We sell decks and wheels for street skateboarding and now want our own skateboard truck, the steering axle that is bolted under the deck, two to a board.
The plant has sand, gravity and pressure die casting, forging, extrusion, cold heading, CNC turning and milling, press work, welding, rubber and plastics moulding, urethane casting, heat treatment, plating and painting. Standard fasteners are bought in.

1. Volume is 200,000 trucks a year, at a factory cost of 10 dollars or less each.
2. It bolts to the flat underside of a deck with four 10-32 bolts, on centres 54 mm along the board and 41.3 mm across.
3. The axle's centre is 55 ± 1 mm from the deck as delivered, so that the truck pairs with those already on boards.
4. It suits decks 216 mm wide: 216 ± 2 mm from axle tip to axle tip.
5. Each wheel runs on two 608 bearings with an 8 mm or a 10 mm spacer between them, and is held by a 5/16-24 UNF nut.
6. When the deck leans 15°, the axle turns by 10 to 15°. It returns to straight by itself.
7. The deck can lean at least 15° each way before metal meets metal, at any stiffness setting.
8. The rider sets the stiffness with the common skate tool (9/16 in and 1/2 in sockets), without changing parts. The setting holds.
9. Riders slide the truck's middle along ledges and rails. All fastening hardware there stays at least 2 mm below the sliding surface.
10. One truck carries 1,112 N (250 lbf) without permanent set, even if one wheel takes it all.
11. Mass is 420 g or less without wheels. Every gram below that helps sales.
12. It is used outdoors in wet and grit, from -10 to 40 °C, without lubrication. The steering joint must not rub metal on metal.

# The design

**What the lean and the load ask for**

With a hinge axis inclined to the deck, tan(steer) = sin(lean) × tan(axis angle). For 10 to 15° of steer at 15° of lean, the axis must lie between 34 and 46° to the deck.

The hard load case is 1,112 N on one wheel, whose middle is 87.5 mm from the truck's centre: 97.3 N·m of roll.

**Where the steering axis comes from**

The hanger, the arm that holds the axle, is carried at two points: a ball in a cup, and a ring clamped between two rubbery bushings on a kingpin. The ring's centre is 35.6 mm along the board from the ball and 29.1 mm further from the deck, so the axis lies at 39°. That gives 11.9° of steer at 15° of lean.

| Choice | Option | Sized for this truck | Result |
|---|---|---|---|
| Return spring | Hinge pin in a bonded rubber sleeve | Must hold 75 N·m about the axis | Its rate is fixed at bonding, so the rider cannot set it |
| | Ring between two bushings | One nut squeezes both | Chosen |
| Kingpin | Square to the axis, leaning 39° | Its line passes 8 mm from the axle's centre | The axle blocks the way in for washer and socket |
| | Upright | 77 % of the swing rocks the ring | Works, but uses the bushings less |
| | Leaning 15° | 91 % rocks the ring; the axle is 17.4 mm away | Chosen |
| Axle | Two screwed-in stubs | 14.5 N·m on a thread root: 500 MPa | Weakest where the load is highest |
| | Through axle, pressed in | A 149 mm hole, 19 diameters deep | Slow drilling, against the cost aim |
| | Through axle, cast in | 14.5 N·m on plain tube: 315 MPa | Chosen |

**Keeping the nut off the ledge**

The hanger's round beam is 20 mm across. Its sliding face is 65 mm from the deck, and the kingpin nut reaches 62 mm. The stack above the tower is washer 1.5, lower bushing 13.2, ring web 3.5, upper bushing 10.8, washer 1.5 and nut 6.8 mm. The kingpin's tip stands 0.2 mm out of the nut.

The delivered setting is therefore the loosest one allowed, because a looser nut starts to lose its nylon ring's grip. Both bushings are already squeezed by 0.8 mm there. Three turns tighter add 3.2 mm of squeeze between them, and there the thread ends.

A 24 mm counterbore in the hanger gives the upper bushing, its washer and the 9/16 in socket a straight way in. It leaves only 1.4 mm of aluminium over the axle. A die does not fill so thin a skin, so the wall is cast thicker and milled back.

**A ball that rocks as well as turns**

The pivot stem stands 30° off the steering axis. At the full 31° swing it tilts by 2 × asin(sin 30° × sin 15.5°) = 15°. The cup's mouth flares by 20°, which covers that tilt and the stem's own 4° taper. The cup also keeps the two castings from rubbing.

**Steel where the roll moment goes**

- **Axle:** 5/16 in tube with a 4 mm bore. At the hanger's end face, 1,112 N × 13 mm / 45.9 mm³ = 315 MPa, against a yield of about 1,000 MPa. The bore costs 6 % of the bending strength and saves 21 g.
- **Kingpin:** 10.5 mm thick from its head up to the 3/8 in thread, with a 4.5 mm bore. The bushings pass on a couple of 97.3 × cos 39° / sin 66° = 82.7 N·m. A side force of about 600 N at the ring, 16.5 mm up, adds 9.9 N·m. At the tower's top that makes 92,600 / 109.8 mm³ = 843 MPa, against a yield of about 1,150. A shank as thin as the thread would reach 1,150 MPa there, with no margin. This counts the whole couple, though the lower bushing passes a share straight to the tower. The rest comes through the nut and also bends the thread, which can't be thicker, as its nut must fit the 9/16 in socket. Its root yields at about 57 N·m: to be tested.
- **Kingpin's seat:** about 15.7 mm of full bore in the tower. At its middle the moment is 82.7 + 600 × 0.0243 = 97 N·m, and 6 × 97,000 / (10.53 × 15.7²) = 224 MPa, against about 300 in bearing.

The axle and kingpin weigh about 96 g together. Iron castings, at 2.7 times the density of aluminium, would break the mass limit, so both castings are aluminium.

**Processes at 200,000 a year**

Pressure die casting traps gas that blisters in the T6 heat treatment. A forged hanger would need the deep axle hole again. Gravity die casting avoids both.

| Piece | Material | Process | What it asks of the shape |
|---|---|---|---|
| Baseplate | A356-T6 | Gravity die cast, drilled, powder coated | 3° draft; a saddle scooped out between tower and boss; cooled die inserts under both, so that they freeze before their feeders |
| Hanger | A356-T6 | Gravity die cast round the axle, counterbored, powder coated | Draws along the kingpin, with no sand core |
| Axle | 42CrMo4 | Tube threaded, knurled, hardened; ends blackened after casting | Knurls 58 to 70 mm from the middle, inside the casting |
| Kingpin | 42CrMo4 | Cold headed, splines and thread rolled, drilled, hardened, zinc plated | Radius under the head; a cone between shank and thread |
| Pivot cup | TPU | Injection moulded | Draft; a flat tip for the gate |
| Bushings | 90 Shore A polyurethane rubber | Cast in heated moulds | Tapered bores, rounded edges |
| Lower cup washer | DC01 steel | Blanked, dished, pierced, zinc plated | Generous bend radius |
| Upper cup washer | S355 steel | Same | Stronger, as the hanger meets it at the end of its swing |
| Axle washers, 4 | DC01 steel | Stamped, blackened | 11.5 mm across, to touch only the bearings' inner rings |

The three thin nylon-insert locknuts are bought: one 3/8-24 and two 5/16-24.

**Room for the wheels**

The hanger is 149 mm wide, which leaves 33.4 mm of axle at each end. The longest wheel stack is 0.8 + 24 + 0.8 + 6.4 = 32 mm. The thread is 10.5 mm long, so the nut also clamps a wheel with the 8 mm spacer.

**Order of assembly**

1. Cast the hanger round the hardened axle. Heat treat, machine and coat both castings, then finish the axle's ends.
2. Press the kingpin in from the deck side until its head seats. Its splines stop it turning, and the head stays 3 mm inside the deck face.
3. Push the pivot cup into its socket.
4. Add the large washer and the lower bushing.
5. Lower the hanger's ring over the kingpin while swinging the ball into the cup.
6. Add the upper bushing, wide end first, then the small washer and the nut.
7. Fit the axle washers and nuts.

**Check against the brief**

| Need | Verdict |
|---|---|
| 1 Cost | Open: all parts, their finishing and assembly must be priced against the 10 dollars before release. Served by the cast-in axle, castings near final shape and standard nuts |
| 2 Deck bolts | Met: 5.1 mm holes on 54 × 41.3 mm |
| 3 Axle height | Met: 55 mm |
| 4 Axle length | Met: 215.9 mm |
| 5 Wheels | Met with both spacers |
| 6 Steering | Geometry met: 11.9°. Return to centre to be tested |
| 7 Lean | Met at every setting. With tan(lean) = cos 39° × tan(swing), a swing of 31° gives 25° as delivered, and one of 25° gives 20° three turns tighter. The kingpin's thread is 0.2 + 6.8 + 3.2 = 10.2 mm long, so that the nut stops there; on a 13 mm thread it would run on until only about 14° is left. The stiffest settings are lost |
| 8 Stiffness | Met by layout: one 9/16 in nut, held by its nylon ring. Holding in use to be tested |
| 9 Sliding clearance | Met: 3.0 mm as delivered. At the thread's end the hanger has sunk by 0.5 mm, which leaves 2.7 mm |
| 10 Load | To be tested. By the sums above, the axle, the kingpin's shank and its seat have a reserve, but the thread may have none |
| 11 Mass | Met: 384 g |
| 12 Environment | No metal rubs in the pivot. At full swing the ring clears the kingpin by only about 0.4 mm, so contact there under side load is to be tested; if they touch, the ring's 14.7 mm hole must be widened. Also to be tested are corrosion, wear, and the bushings' stiffness and return from -10 to 40 °C |

One weak spot I don't accept untested: with the full 1,112 N on one wheel, the kingpin's thread may have to carry more than the 57 N·m at which its root yields, unless the wheel touches the deck and relieves it. If it fails, the rider falls, so the share of the 82.7 N·m couple that passes through the nut must be worked out, then tested, before release. If it exceeds what the thread can bear, a stop between hanger and baseplate, which meets only beyond 15° of lean, must be added to take the rest.

Weak spots I accept:
- The axle passes through the hanger's T6 heat, which limits its hardness to about 36 HRC. Its end bends at about 3.5 kN, so a very hard landing on one wheel can bend it.
- The two deck nuts beside the pivot have no straight way for a socket. They are held with a spanner while the bolts are turned from above.

design.py (build123d, millimetres) builds the pieces and their assembly, and ends with product, the parts list, where each made piece names the folder of its shop programs. Its other words: bodies: what moves as one, the first standing still; joins: how the copies of a body hold; joints: a tree, each at 0 in the pose drawn; holds_by: the pair that keeps a setting, or hand, or load; stops: copies that meet at the end of a range; followers: pushed along until they touch; springs: their two ends; order: each copy with the way it comes from, and how far; show: about six seconds of the product at work; stands: false if it is held, hung or bolted down; mounted: what a wall, door or bench holds; comes_out: pulls right out; flexes: a piece that bends as the hinge; part_of: the larger machine; carries: the load of its use; yearly: how many are made in a year; spec: the ratings, loads, sizes and flows of such a product; turn: leaves its place by turning.

FILE: design.py
"""Skateboard truck, size 149, with a hollow axle and a hollow kingpin."""
from math import cos, radians, tan

from build123d import *


# Baseplate: the origin is the middle of its deck face
FLANGE_L, FLANGE_T, FLANGE_CORNER, DECK_EDGE_R, HEEL_Z = 76.5, 4.2, 4, 1, 2
FLANGE_W, BODY_W, RIB_W, DRAFT = 54, 23, 8, 3
EDGE_R, SMALL_R, BLEND_R, KNEE_R = 1.5, 0.8, 3, 6
TOWER_X, TOWER_Z, KINGPIN_LEAN, TOWER_BACK, TOWER_FRONT = -18.6, 24.5, 15, 11, 9.5
SOCKET_X, SOCKET_Z, PIVOT_LEAN, BOSS_BACK, BOSS_FRONT, SOCKET_D = 19.5, 16, 21, 10.5, 11, 17
RIB_TOP, STEP_R = (-7.5, 20), 2
SADDLE, SADDLE_R = [(-9.5, 32), (-8, 6.5), (6.5, 6.5), (26, 32)], [9, 10]
PANEL_L, PANEL_W, PANEL_DEPTH = 36, 7, 0.5
BOLT_D, BOLT_X, BOLT_ALONG, BOLT_ACROSS = 5.1, -5, 54, 41.3  # standard deck pattern for four 10-32 bolts
SOCKET_DEPTH, DRILL_POINT, KINGPIN_HOLE, LEAD_IN = 10, 140, 10.53, 0.5
CUP_FLAT, CUP_RIBS, CUP_CRUSH = 4, 6, 0.3  # the pivot cup's flat tip and crush ribs
CUP_FLARE = 20  # its mouth opens above the ball, and clears the stem's tilt at full steer
ROOF_T, ROOF, POCKET_X, POCKET = 16.5, (17, 15.5), -22.5, (24, 17.5)  # the kingpin's seat, and the pocket for its head
RELIEF_X, RELIEF, RELIEF_DEPTH = -4, (30, 16), 3  # cores the saddle out from below

# Kingpin, 3/8-24 UNF, with its cup washers and two bushings of 90 Shore A urethane
UNF_PITCH, KINGPIN_D = IN / 24, 3 / 8 * IN
KINGPIN_L, KINGPIN_THREAD, KINGPIN_BORE, TIP_CHAMFER = 54, 10.2, 4.5, 0.7  # the thread ends where the nut has made NUT_TURNS
SHANK_D, HEAD_D, HEAD_H, HEAD_R = 10.5, 14.5, 4, 0.4
SPLINE_D, SPLINE_L, SPLINES, SPLINE_CREST = KINGPIN_HOLE + 0.08, 11, 36, 10.93  # a band that is rolled up into straight splines
WASHER_T, WASHER_HOLE = 1.5, 10.8
LOWER_WASHER = dict(d=31.5, height=4.7, flat_d=21, bend_r=4.5, flank=52)
UPPER_WASHER = dict(d=23.2, height=4.2, flat_d=14.5, bend_r=3, flank=72)
BARREL_D, BARREL_TOP_D, BARREL_H = 25.2, 25.8, 13.2
CONE_D, CONE_TOP_D, CONE_H, CONE_SKIRT, CONE_SHOULDER_R = 23.4, 17.3, 10.8, 4, 2.5
BUSHING_BORE, PRELOAD = 10.7, 0.4  # the bushings have their free height, PRELOAD into the seats that squeeze them
KINGPIN_NUT = dict(d=KINGPIN_D, flats=9 / 16 * IN, height=6.8, hex_h=4.2)
NYLON_SUNK, HEX_ANGLE = 0.6, -12

# Axle: 5/16-24 UNF ends, and 5/16 in seats for 608 bearings
AXLE_X, AXLE_Z, AXLE_BORE, AXLE_D = 7.6, 55, 4, 5 / 16 * IN
AXLE_L, AXLE_THREAD = 8.5 * IN, 10.5
KNURL_FROM, KNURL_TO = 58, 70  # two knurls key it in the hanger; they are drawn plain
RING_BORE, RING_D, RING_T = 8.2, 11.5, 0.8  # washers for the inner rings of 608 bearings
AXLE_NUT = dict(d=AXLE_D, flats=IN / 2, height=6.4, hex_h=4)

# Hanger: z runs up the kingpin from the tower's top, and the die opens that way
HANGER_W, END_DRAFT, END_TAPER, LAND_D, WEB_END, WING = 149, 4, 7, 12, 60, [(8, 28), (12.5, 66)]
BEAM_D, END_D, CHEEK_R, ROOT_R = 20, 19.5, 7, 2
YOKE_R, YOKE_UNDER, YOKE_DRAFT, NOSE_ARC = 17.3, 12.7, 2, 130
SCOOP = [(-19, 25.2), (-9.7, 22.7), (7.7, 37.5)]
THROAT_X, THROAT_R, THROAT_ARC = 10.5, 25, 70
STEM_D, STEM_TAPER, CUP_RIM = 11.5, 4, 0.4
WEB_T, WEB_HOLE, SEAT_PLAY, FLOOR_Z, BALL_D, BALL_DEPTH = 3.5, 14.7, 0.1, 19.2, 11.2, 5
# Floor and top of the oval recess in which the upper washer swings, as it is cast
RECESS = [((-1.4, 0, FLOOR_Z), (11.7, 15)), ((-2, 0, 48), (13.3, 24))]
COUNTERBORE_D = 24  # the upper bushing's seat, and a straight way for bushing, washer and a 9/16 in socket
UNDERCUT_D, UNDERCUT_X, UNDERCUT_Y, UNDERCUT_H = 20, 3.4, 6, 12  # room for the washer's rim, below the axle
# Rails from the stem's front round to its back: the height at which each leaves the stem, its end, and its swell sideways
RAILS = [(21, 10, 50, 0), (20, 11, 100, 0), (19, 11, 118, 0), (18, 2, 120, 0), (31, 3, 70, 0),
         (29, -5, 70, 0), (27, -14, 55, 0), (23, -28, 18, 60), (19, -46, 10, 115), (18, -50, 3, 30)]
RAIL_TOP = 43

# Motion: the hanger steers; the kingpin nut sets the stiffness, the axle nuts the wheels' play, and all three come off
STEER, NUT_TURNS, WHEEL_TURNS, OFF_TURNS = 31, 3, 3.5, 6.5
SWING_AT, SWING = (74, 0, 21), 9  # at assembly the pivot is swung into its cup
RIDER, WHEEL_Y = 1112, HANGER_W / 2 + 13  # the rated load in newtons, and a wheel's middle

TOWER = Pos(TOWER_X, 0, TOWER_Z) * Rot(0, KINGPIN_LEAN, 0)
SOCKET = Pos(SOCKET_X, 0, SOCKET_Z) * Rot(0, -PIVOT_LEAN, 0)
AXLE = Pos(AXLE_X, 0, AXLE_Z) * Rot(90, 0, 0)
STEM = Plane(TOWER.inverse() * SOCKET)
BEAM = Plane((TOWER.inverse() * AXLE).position, x_dir=(1, 0, 0), z_dir=(0, -1, 0))
LOWER_SEAT = WASHER_T + BARREL_H
UPPER_SEAT = LOWER_SEAT + WEB_T
NUT_SEAT = UPPER_SEAT + CONE_H + WASHER_T
SOCKET_TIP = SOCKET_DEPTH + SOCKET_D / 2 / tan(radians(DRILL_POINT / 2))


def slope(angle):
    return tan(radians(angle))


def on(frame, x):
    """A point on a leaning face, seen from the side."""
    point = (frame * Pos(x, 0)).position
    return point.X, point.Z


def outline(points, radii):
    """A face through points; all corners but the first and the last have a radius."""
    with BuildLine(mode=Mode.PRIVATE) as rim:
        FilletPolyline(points, radius=radii)
        Line(points[-1], points[0])
    return Face(rim.wire())


def creases(part):
    """The edges at which two faces meet at an angle."""
    normals = {}
    for face in part.faces():
        for edge in face.edges():
            normals.setdefault(edge, []).append(face.normal_at(edge @ 0.5))
    return [edge for edge, pair in normals.items() if pair[0].get_angle(pair[-1]) > 5]


def baseplate_casting():
    end, side, lean = FLANGE_L / 2, FLANGE_W / 2, slope(DRAFT)
    with BuildPart() as plate:
        with BuildSketch(Plane.XZ):  # tower, rib and pivot boss
            add(outline([(-end, 0), (HEEL_Z * lean - end, HEEL_Z), on(TOWER, -TOWER_BACK), on(TOWER, TOWER_FRONT), RIB_TOP,
                         on(SOCKET, -BOSS_BACK), on(SOCKET, BOSS_FRONT), (end - FLANGE_T * lean, FLANGE_T), (end, 0)],
                        [KNEE_R, BLEND_R, STEP_R, BLEND_R, BLEND_R, BLEND_R, KNEE_R]))
        extrude(amount=FLANGE_W, both=True)
        with BuildSketch(Plane.YZ):  # flange and drafted flanks
            add(outline([(0, 0), (side, 0), (side - FLANGE_T * lean, FLANGE_T), (BODY_W / 2, FLANGE_T),
                         (BODY_W / 2 - TOWER_Z * lean, FLANGE_T + TOWER_Z), (0, FLANGE_T + TOWER_Z)], [0, 0, BLEND_R, 0]))
            mirror(about=Plane.YZ)
        extrude(amount=FLANGE_L, both=True, mode=Mode.INTERSECT)
        fillet([e for e in plate.edges() if abs(e.center().X) > end - 1 and abs(e.center().Y) > side - 1], FLANGE_CORNER)
        with BuildPart(mode=Mode.SUBTRACT) as saddle:  # a scoop on each side of the rib
            with BuildSketch(Plane.XZ.offset(RIB_W / 2).rotated((-DRAFT, 0, 0))):
                add(outline(SADDLE, SADDLE_R))
            extrude(amount=BODY_W)
            fillet(saddle.faces().sort_by(Axis.Y)[-1].edges().sort_by(Axis.Z)[:-1], BLEND_R)
            mirror(about=Plane.XZ)
        fillet([e for e in creases(plate.part) if e.center().Z > DECK_EDGE_R], EDGE_R)
        fillet(plate.faces().sort_by(Axis.Z)[0].edges(), DECK_EDGE_R)
        with BuildPart(mode=Mode.SUBTRACT) as pocket:  # for the kingpin's head
            with BuildSketch(Plane(TOWER).offset(-ROOF_T)):
                RectangleRounded(*ROOF, BLEND_R)
            with BuildSketch(Pos(POCKET_X, 0)):
                RectangleRounded(*POCKET, BLEND_R)
            loft()
            fillet(pocket.faces().sort_by(Axis.Z)[-1].edges(), SMALL_R)
            with Locations(TOWER * Pos(0, 0, -ROOF_T)):  # a cast cone leads the splines in
                Cone(KINGPIN_HOLE / 2 + SMALL_R, SMALL_R, KINGPIN_HOLE / 2, align=(Align.CENTER, Align.CENTER, Align.MIN))
        with BuildPart(mode=Mode.SUBTRACT) as relief:  # under the saddle
            with BuildSketch(Pos(RELIEF_X, 0)):
                RectangleRounded(*RELIEF, BLEND_R)
            extrude(amount=RELIEF_DEPTH, taper=2 * DRAFT)
            fillet(relief.faces().sort_by(Axis.Z)[-1].edges(), EDGE_R)
        with BuildSketch(Pos(BOLT_X, 0, FLANGE_T)), GridLocations(0, BOLT_ACROSS, 1, 2):  # a sunk panel between the bolts
            SlotOverall(PANEL_L, PANEL_W)
        extrude(amount=-PANEL_DEPTH, taper=30, mode=Mode.SUBTRACT)
    return plate.part


def make_baseplate():
    with BuildPart() as plate:
        add(baseplate_casting())
        with Locations((BOLT_X, 0)), GridLocations(BOLT_ALONG, BOLT_ACROSS, 2, 2):
            Hole(BOLT_D / 2)
        with Locations(TOWER):
            Hole(KINGPIN_HOLE / 2, ROOF_T)
        with BuildSketch(SOCKET * Plane.XZ.location):  # drilled and chamfered socket for the pivot cup
            r = SOCKET_D / 2
            Polygon((0, -SOCKET_TIP), (r, -SOCKET_DEPTH), (r, -LEAD_IN), (r + 2 * LEAD_IN, LEAD_IN), (0, LEAD_IN), align=None)
        revolve(axis=Axis(SOCKET), mode=Mode.SUBTRACT)
    return plate.part


def hanger_flare():
    """The round pivot stem, flaring into the web under the beam and the belly under the yoke."""
    rails = RAILS + [(knee, x, -y, -swell) for knee, x, y, swell in reversed(RAILS)]
    step = 360 / len(rails)

    def stem(k, height):  # a pole of the spline that is the stem's circle at that height
        r = STEM_D / 2 + height * slope(STEM_TAPER)
        return Vector(3 * r / (2 + cos(radians(step))), 0, height).rotate(Axis.Z, step * (k + 0.5))

    def section(f):
        poles = [stem(k, -BALL_DEPTH) * (1 - f) ** 3 + stem(k, knee) * 3 * f * (1 - f) + Vector(x, y + swell * (1 - f), RAIL_TOP) * f ** 3
                 for k, (knee, x, y, swell) in enumerate(rails)]
        return Wire(Edge.make_bspline(poles, range(len(poles) + 1), 3, periodic=True))

    with BuildPart() as flare:
        add(Solid.make_loft([STEM * section(i / 24) for i in range(25)]))
        extrude(flare.faces().filter_by(GeomType.PLANE).sort_by(Axis.Z)[-1], RAIL_TOP, dir=(0, 0, 1))
    return flare.part


def hanger_yoke():
    """The flare, trimmed to a round nose with two wings, a scooped top and a flat underside."""
    low, high, far = -15, 45, 60
    with BuildPart() as yoke:
        for z in low, high:
            grow = (z - YOKE_UNDER) * slope(YOKE_DRAFT)
            waist, tip = (Vector(x - grow, y) for x, y in WING)
            with BuildSketch(Plane.XY.offset(z)):
                with BuildLine():
                    nose = CenterArc((0, 0), YOKE_R + grow, 180 + NOSE_ARC / 2, -NOSE_ARC)
                    mirror(Bezier(nose @ 1, nose @ 1 + (nose % 1) * YOKE_R, waist, tip), Plane.XZ)
                    Polyline(tip, (far, tip.Y), (far, -tip.Y), (tip.X, -tip.Y))
                make_face()
        loft()
        with BuildSketch(Plane.XZ):
            with BuildLine():
                ThreePointArc(SCOOP)
                under = Polyline(SCOOP[0], (SCOOP[0][0], YOKE_UNDER), (THROAT_X, YOKE_UNDER))
                throat = JernArc(under @ 1, (1, 0), THROAT_R, -THROAT_ARC)
                Polyline(throat @ 1, ((throat @ 1).X, low - 1), (far + 1, low - 1), (far + 1, SCOOP[-1][1]), SCOOP[-1])
            make_face()
        extrude(amount=HANGER_W / 2, both=True, mode=Mode.INTERSECT)
        add(hanger_flare(), mode=Mode.INTERSECT)
        fillet([e for e in creases(yoke.part) if 0 < e.center().Z < NUT_SEAT and abs(e.center().Y) < tip.Y - 1], EDGE_R)
    return yoke.part


def hanger_beam():
    """A round bar that tapers at its ends."""
    end = HANGER_W / 2
    with BuildPart() as beam:
        with BuildSketch(BEAM) as section:  # a drafted cheek runs down to the web, and fades out in the tapers
            Rectangle(BEAM_D / 2, BEAM_D / 2, rotation=YOKE_DRAFT, align=(Align.MIN, Align.MAX))
            fillet(section.vertices().sort_by(Axis.X)[-1], CHEEK_R)
            Circle(BEAM_D / 2)
        extrude(amount=end + 1, both=True)
        with BuildSketch(Plane(BEAM.origin)):  # each end is crowned round a flat land for the axle washer
            rim = end - (END_D - LAND_D) / 2 * slope(END_DRAFT)
            half = [(0, end), (LAND_D / 2, end), (END_D / 2, rim)]
            add(outline([*half, (END_D / 2 + rim * slope(END_TAPER), 0), *((r, -y) for r, y in reversed(half))], [0, EDGE_R, 0, EDGE_R, 0]))
        revolve(axis=Axis(BEAM.location), mode=Mode.INTERSECT)
    return beam.part


def hanger_casting():
    with BuildPart() as hanger:
        add([hanger_yoke(), hanger_beam()])
        fillet([e for e in creases(hanger.part) if e.center().Z > UPPER_SEAT and abs(e.center().Y) < WEB_END], ROOT_R)
        with BuildPart(mode=Mode.SUBTRACT) as recess:
            for centre, radii in RECESS:
                with BuildSketch(Pos(centre)):
                    Ellipse(*radii)
            loft()
            fillet(recess.faces().sort_by(Axis.Z)[0].edges(), SMALL_R)
        fillet([e for e in creases(hanger.part) if e.center().Z > UPPER_SEAT and abs(e.center().Y) < WEB_END], SMALL_R)
        with Locations(STEM.offset(-BALL_DEPTH)):  # pivot ball
            Sphere(BALL_D / 2)
        with BuildSketch(Plane.XZ):  # the lower bushing's seat, and the hole that rocks round the kingpin
            seat, draft = BARREL_TOP_D / 2 + SEAT_PLAY, WEB_T * slope(DRAFT)
            add(outline([(0, LOWER_SEAT - WEB_T), (seat + draft, LOWER_SEAT - WEB_T), (seat, LOWER_SEAT), (WEB_HOLE / 2 + draft, LOWER_SEAT),
                         (WEB_HOLE / 2 - draft, UPPER_SEAT + WEB_T), (0, UPPER_SEAT + WEB_T)], [0, SMALL_R, 0, 0]))
        revolve(mode=Mode.SUBTRACT)
        with Locations(BEAM):  # cast round the axle
            Hole(AXLE_D / 2)
    return hanger.part


def make_hanger():
    with BuildPart() as hanger:
        add(hanger_casting())
        # A die does not fill so thin a skin over the axle: the recess's front is cast thick and milled back
        with BuildSketch(Plane.XY.offset(UPPER_SEAT)):
            Circle(COUNTERBORE_D / 2)
        extrude(amount=AXLE_Z, mode=Mode.SUBTRACT)
        with BuildSketch(Pos(UNDERCUT_X, 0, FLOOR_Z)):
            SlotCenterToCenter(2 * UNDERCUT_Y, UNDERCUT_D, rotation=90)
        extrude(amount=UNDERCUT_H, mode=Mode.SUBTRACT)
    return hanger.part


def make_axle():
    with BuildPart() as axle:
        Cylinder(AXLE_D / 2, AXLE_L)
        chamfer(axle.edges().filter_by(GeomType.CIRCLE), TIP_CHAMFER)
        Hole(AXLE_BORE / 2)
    return axle.part


def kingpin_section():  # head, splined band, shank, a cone for the thread's run-out, and threaded tip
    shank, r, thread = SHANK_D / 2, KINGPIN_D / 2, KINGPIN_L - KINGPIN_THREAD
    return outline([(0, -HEAD_H), (HEAD_D / 2, -HEAD_H), (HEAD_D / 2, 0), (SPLINE_D / 2, 0), (SPLINE_D / 2, SPLINE_L), (shank, SPLINE_L + LEAD_IN),
                    (shank, thread - UNF_PITCH), (r, thread), (r, KINGPIN_L - TIP_CHAMFER), (r - TIP_CHAMFER, KINGPIN_L), (0, KINGPIN_L)],
                   [SMALL_R, HEAD_R, HEAD_R, 0, 0, 0, 0, 0, 0])


def make_kingpin():
    with BuildPart() as pin:
        with BuildSketch(Plane.XZ):
            add(kingpin_section())
        revolve()
        Hole(KINGPIN_BORE / 2)
    return pin.part


def make_lower_bushing():
    bore, top = BUSHING_BORE / 2, BARREL_H + 2 * PRELOAD
    with BuildPart() as bushing:
        with BuildSketch(Plane.XZ):
            add(outline([(bore, 0), (BARREL_D / 2, 0), (BARREL_TOP_D / 2, top), (bore + top * slope(1), top)], [EDGE_R, 0]))
        revolve()
    return bushing.part


def make_upper_bushing():
    bore, top = BUSHING_BORE / 2, CONE_H + 2 * PRELOAD
    with BuildPart() as bushing:
        with BuildSketch(Plane.XZ):
            add(outline([(bore, 0), (CONE_TOP_D / 2, 0), (CONE_D / 2 - CONE_SKIRT * slope(DRAFT), top - CONE_SKIRT), (CONE_D / 2, top),
                         (bore + top * slope(1), top)], [CONE_SHOULDER_R, KNEE_R, 0]))
        revolve()
    return bushing.part


def make_pivot_cup():
    r = SOCKET_D / 2 + SOCKET_DEPTH * slope(0.6)
    floor = CUP_FLAT / 2 / slope(DRILL_POINT / 2) - SOCKET_TIP  # a flat at the tip takes the gate
    with BuildPart() as cup:
        with BuildSketch(Plane.XZ):
            add(outline([(0, CUP_RIM), (r, CUP_RIM), (SOCKET_D / 2, -SOCKET_DEPTH), (CUP_FLAT / 2, floor), (0, floor)], [0, EDGE_R, 0]))
        revolve()
        with Locations((0, 0, CUP_RIM)), PolarLocations(r + CUP_CRUSH - SMALL_R, CUP_RIBS):  # ribs that grip the socket
            Cone(SMALL_R - CUP_CRUSH, SMALL_R, SOCKET_DEPTH - EDGE_R, align=(Align.CENTER, Align.CENTER, Align.MAX))
        with BuildSketch(Plane.XZ):  # the ball's seat and the flared mouth
            with BuildLine():
                seat = CenterArc((0, -BALL_DEPTH), BALL_D / 2 + 0.05, -90, 88)
                mouth = (seat @ 1).X + (CUP_RIM - (seat @ 1).Y) * slope(CUP_FLARE)
                Polyline(seat @ 1, (mouth, CUP_RIM), (0, CUP_RIM), seat @ 0)
            make_face()
        revolve(mode=Mode.SUBTRACT)
    return cup.part


def dish(flat_d, bend_r, flank, floor, top):
    """Half the section of a cup washer's outside (floor 0) or of its hollow (floor WASHER_T)."""
    radius = bend_r + WASHER_T - floor
    corner = flat_d / 2 + radius * slope(flank / 2)
    return outline([(0, floor), (corner, floor), (corner + (top - floor) / slope(flank), top), (0, top)], [radius, 0])


def cup_washer(d, height, **form):
    with BuildPart() as washer:
        with BuildSketch(Plane.XZ):
            add(dish(**form, floor=0, top=height))
            add(dish(**form, floor=WASHER_T, top=2 * height), mode=Mode.SUBTRACT)
            Rectangle(d, d, mode=Mode.INTERSECT)  # trimmed rim
        revolve()
        Hole(WASHER_HOLE / 2)
    return washer.part


def make_lower_washer():
    return cup_washer(**LOWER_WASHER)


def make_upper_washer():
    return cup_washer(**UPPER_WASHER)


def make_axle_washer():
    with BuildPart() as washer:
        with BuildSketch():
            Circle(RING_D / 2)
        extrude(amount=RING_T)
        Hole(RING_BORE / 2)
    return washer.part


def locknut(d, flats, height, hex_h):
    """A thin hexagon nut; its collar is rolled and staked over a nylon ring, which grips the thread and keeps the setting."""
    collar, corner, lip, nylon = flats / 2 - 0.5, flats / 2 + 1.3, d / 2 + 0.5, height - NYLON_SUNK
    with BuildPart() as nut:
        with BuildSketch(Plane.XZ):
            add(outline([(d / 2, 0), (collar, 0), (corner, 1), (corner, hex_h - 1), (collar, hex_h), (collar, height),
                         (lip, height), (lip, nylon), (d / 2, nylon)], [0, 0, 0, 0, 1.2, 0, 0]))
        revolve()
        with BuildSketch() as hexagon:
            RegularPolygon(flats / 2, 6, major_radius=False)
            fillet(hexagon.vertices(), EDGE_R)
        extrude(amount=height, mode=Mode.INTERSECT)
        with Locations((0, 0, height)), PolarLocations(lip, 6):
            Box(3, NYLON_SUNK, NYLON_SUNK, rotation=(45, 0, 0), mode=Mode.SUBTRACT)
    return nut.part


def make_kingpin_nut():
    return locknut(**KINGPIN_NUT)


def make_axle_nut():
    return locknut(**AXLE_NUT)

if __name__ == "__main__":
    ends = [AXLE, AXLE * Rot(180, 0, 0)]
    nut_at = AXLE_L / 2 - AXLE_NUT["height"]
    axle_washer, axle_nut = make_axle_washer(), make_axle_nut()
    assembly = Compound(children=[
        Location() * make_baseplate(),  # Baseplate-1
        TOWER * Pos(0, 0, -ROOF_T) * make_kingpin(),  # Kingpin-1
        SOCKET * make_pivot_cup(),  # Pivot cup-1
        TOWER * make_lower_washer(),  # Lower washer-1
        TOWER * Pos(0, 0, WASHER_T - PRELOAD) * make_lower_bushing(),  # Lower bushing-1
        TOWER * make_hanger(),  # Hanger-1
        TOWER * BEAM.location * make_axle(),  # Axle-1
        TOWER * Pos(0, 0, UPPER_SEAT + CONE_H + PRELOAD) * Rot(180, 0, 0) * make_upper_bushing(),  # Upper bushing-1
        TOWER * Pos(0, 0, NUT_SEAT) * Rot(180, 0, 0) * make_upper_washer(),  # Upper washer-1
        TOWER * Pos(0, 0, NUT_SEAT) * Rot(0, 0, HEX_ANGLE) * make_kingpin_nut(),  # Kingpin nut-1
        *[end * Pos(0, 0, z) * axle_washer for z in (HANGER_W / 2, nut_at - RING_T) for end in ends],  # Axle washer
        *[end * Pos(0, 0, nut_at) * Rot(0, 0, HEX_ANGLE) * axle_nut for end in ends],  # Axle nut
    ])


def unf(male, d, start, end):
    return {"male": male, "d": d, "pitch": UNF_PITCH, "from": [0, 0, start], "to": [0, 0, end]}


def stack(height):
    return (TOWER * Pos(0, 0, height)).position


UP, STEM_UP = Plane(TOWER).z_dir, Plane(SOCKET).z_dir
BALL = (SOCKET * Pos(0, 0, -BALL_DEPTH)).position
YOKE = stack(LOWER_SEAT + WEB_T / 2)
SIDES = (1, -1), (2, 1)

product = {
    "name": "Skateboard truck",

    "yearly": 200000,
    "pieces": {
        # Both castings are A356-T6: they are heat treated after the pour, before they are machined and coated
        "Baseplate": {"folder": "baseplate", "material": "aluminium A356", "finish": "#262224 paint"},
        "Hanger": {"folder": "hanger", "material": "aluminium A356", "finish": "white paint"},
        # The axle goes bare through the pour and the T6; its ends are then brushed, chased, blackened and oiled
        "Axle": {"folder": "axle", "material": "alloy steel 42CrMo4", "finish": "blackened steel",
                 "threads": [unf(True, AXLE_D, side * (AXLE_L / 2 - AXLE_THREAD), side * AXLE_L / 2) for side in (1, -1)]},
        "Kingpin": {"folder": "kingpin", "material": "alloy steel 42CrMo4", "finish": "zinc steel",
                    "threads": [unf(True, KINGPIN_D, KINGPIN_L - KINGPIN_THREAD, KINGPIN_L)]},
        "Pivot cup": {"folder": "pivot_cup", "material": "TPU", "finish": "black plastic"},
        # The bushings' rubber is cast two-part polyurethane of 90 Shore A
        "Lower bushing": {"folder": "lower_bushing", "material": "rubber", "finish": "#9c0a1c plastic"},
        "Upper bushing": {"folder": "upper_bushing", "material": "rubber", "finish": "#9c0a1c plastic"},
        "Lower washer": {"folder": "lower_washer", "material": "steel DC01", "finish": "zinc steel"},
        "Upper washer": {"folder": "upper_washer", "material": "structural steel S355", "finish": "zinc steel"},
        "Axle washer": {"folder": "axle_washer", "material": "steel DC01", "finish": "blackened steel"},
        "Kingpin nut": {"bought": "thin nylon-insert locknut 3/8-24 UNF", "material": "steel", "finish": "zinc steel",
                        "threads": [unf(False, KINGPIN_D, 0, KINGPIN_NUT["height"] - NYLON_SUNK)]},
        "Axle nut": {"bought": "thin nylon-insert locknut 5/16-24 UNF", "material": "steel", "finish": "zinc steel",
                     "threads": [unf(False, AXLE_D, 0, AXLE_NUT["height"] - NYLON_SUNK)]},
    },
    "bodies": {
        "base": ["Baseplate-1"],
        # Until wheels are fitted, the axle washers slide freely between hanger and nut
        "hanger": ["Hanger-1", "Axle-1", "Axle washer-1", "Axle washer-2"],
        **{f"axle nut {n}": [f"Axle nut-{n}", f"Axle washer-{n + 2}"] for n, _ in SIDES},
        "nut": ["Kingpin nut-1"],
        "washer": ["Upper washer-1"],
    },
    "joins": [["Kingpin-1", "Baseplate-1", "press"],  # rolled splines cut into the hole; they are drawn as a plain band
              ["Pivot cup-1", "Baseplate-1", "press"],
              ["Hanger-1", "Axle-1", "overmould"]],  # the hanger is cast round the axle
    "joints": [
        # There is no hinge pin: the ball rocks in its cup, and the ring floats on both bushings, which flex and centre it
        {"name": "steer", "type": "hinge", "on": "base", "moves": "hanger", "at": BALL, "axis": (YOKE - BALL).normalized(), "range": [-STEER, STEER],
         "flexes": "Lower bushing-1"},
        # Each nut is held by its nylon ring, which is drawn as part of the nut and without its squeeze on the thread
        {"name": "tighten", "type": "screw", "on": "base", "moves": "nut", "at": YOKE, "axis": -UP, "pitch": UNF_PITCH,
         "range": [-360 * OFF_TURNS, 360 * NUT_TURNS], "comes_out": True, "holds_by": ["Kingpin nut-1", "Kingpin-1"]},
        {"name": "squeeze", "type": "slide", "on": "base", "moves": "washer", "at": YOKE, "axis": -UP, "range": [0, NUT_TURNS * UNF_PITCH]},
        # An axle nut runs down until it meets the wheel's bearings or, with no wheel, the thread's run-out, which is not drawn
        *[{"name": f"wheel nut {n}", "type": "screw", "on": "hanger", "moves": f"axle nut {n}", "at": AXLE.position, "axis": [0, -side, 0],
           "pitch": UNF_PITCH, "range": [-360 * OFF_TURNS, 360 * WHEEL_TURNS], "comes_out": True, "holds_by": [f"Axle nut-{n}", "Axle-1"]}
          for n, side in SIDES],
    ],
    "followers": [{"joint": "squeeze", "between": ["Upper washer-1", "Kingpin nut-1"], "toward": -1}],
    # On a board a wheel touches the deck first, at about 20 degrees; the bare truck's metal meets here, or at 25 with the nut tight
    "stops": [{"joint": "steer", "at": side * STEER, "between": ["Hanger-1", "Upper washer-1"]} for side in (1, -1)],
    "springs": [{"copy": "Lower bushing-1", "from": ["base", stack(WASHER_T)], "to": ["hanger", stack(LOWER_SEAT)]},
                {"copy": "Upper bushing-1", "from": ["hanger", stack(UPPER_SEAT)], "to": ["washer", stack(UPPER_SEAT + CONE_H)]}],
    "order": [
        {"put": ["Baseplate-1"]},
        {"put": ["Kingpin-1"], "from": -UP, "travel": 70},
        {"put": ["Pivot cup-1"], "from": STEM_UP, "travel": 20},
        {"put": ["Lower washer-1"], "from": UP, "travel": 40},
        {"put": ["Lower bushing-1"], "from": UP, "travel": 45},
        # The axle lies in the die and the hanger is poured round it
        {"group": "hanger", "steps": [{"put": ["Axle-1"]}, {"put": ["Hanger-1"], "from": UP, "travel": 50}]},
        {"put": ["@hanger"], "turn": {"at": (TOWER * Pos(SWING_AT)).position, "axis": [0, 1, 0], "angle": SWING}, "from": UP, "travel": 55},
        {"put": ["Upper bushing-1"], "from": UP, "travel": 60},
        {"put": ["Upper washer-1"], "from": UP, "travel": 80},
        {"put": ["Kingpin nut-1"], "from": UP, "travel": 100},
        *[{"put": [copy], "from": [0, side, 0], "travel": travel} for n, side in SIDES
          for copy, travel in ((f"Axle washer-{n}", 45), (f"Axle washer-{n + 2}", 30), (f"Axle nut-{n}", 40))],
    ],
    "show": [{"move": {"steer": 20}, "seconds": 1}, {"move": {"steer": -20}, "seconds": 2}, {"move": {"steer": 0}, "seconds": 1},
             {"move": {"tighten": 360}, "seconds": 1.5}],
    "stands": False,
    "mounted": ["Baseplate-1"],
    "part_of": "skateboard",
    "carries": [{"on": ["Axle-1"], "newtons": RIDER}],  # the load comes in through two wheels on the bearing seats
    "spec": {"size": [FLANGE_L, AXLE_L, AXLE_Z + BEAM_D / 2], "grams": 384, "mates": [["Baseplate-1", "holes 54 x 41.3"], ["Axle-1", "5/16-24"]],
             "loads": [{"on": "Axle-1", "newtons": RIDER, "way": way, "at": [AXLE_X, WHEEL_Y, AXLE_Z]} for way in ([0, 0, -1], [-1, 0, 0], [0, -1, 0])]},
}
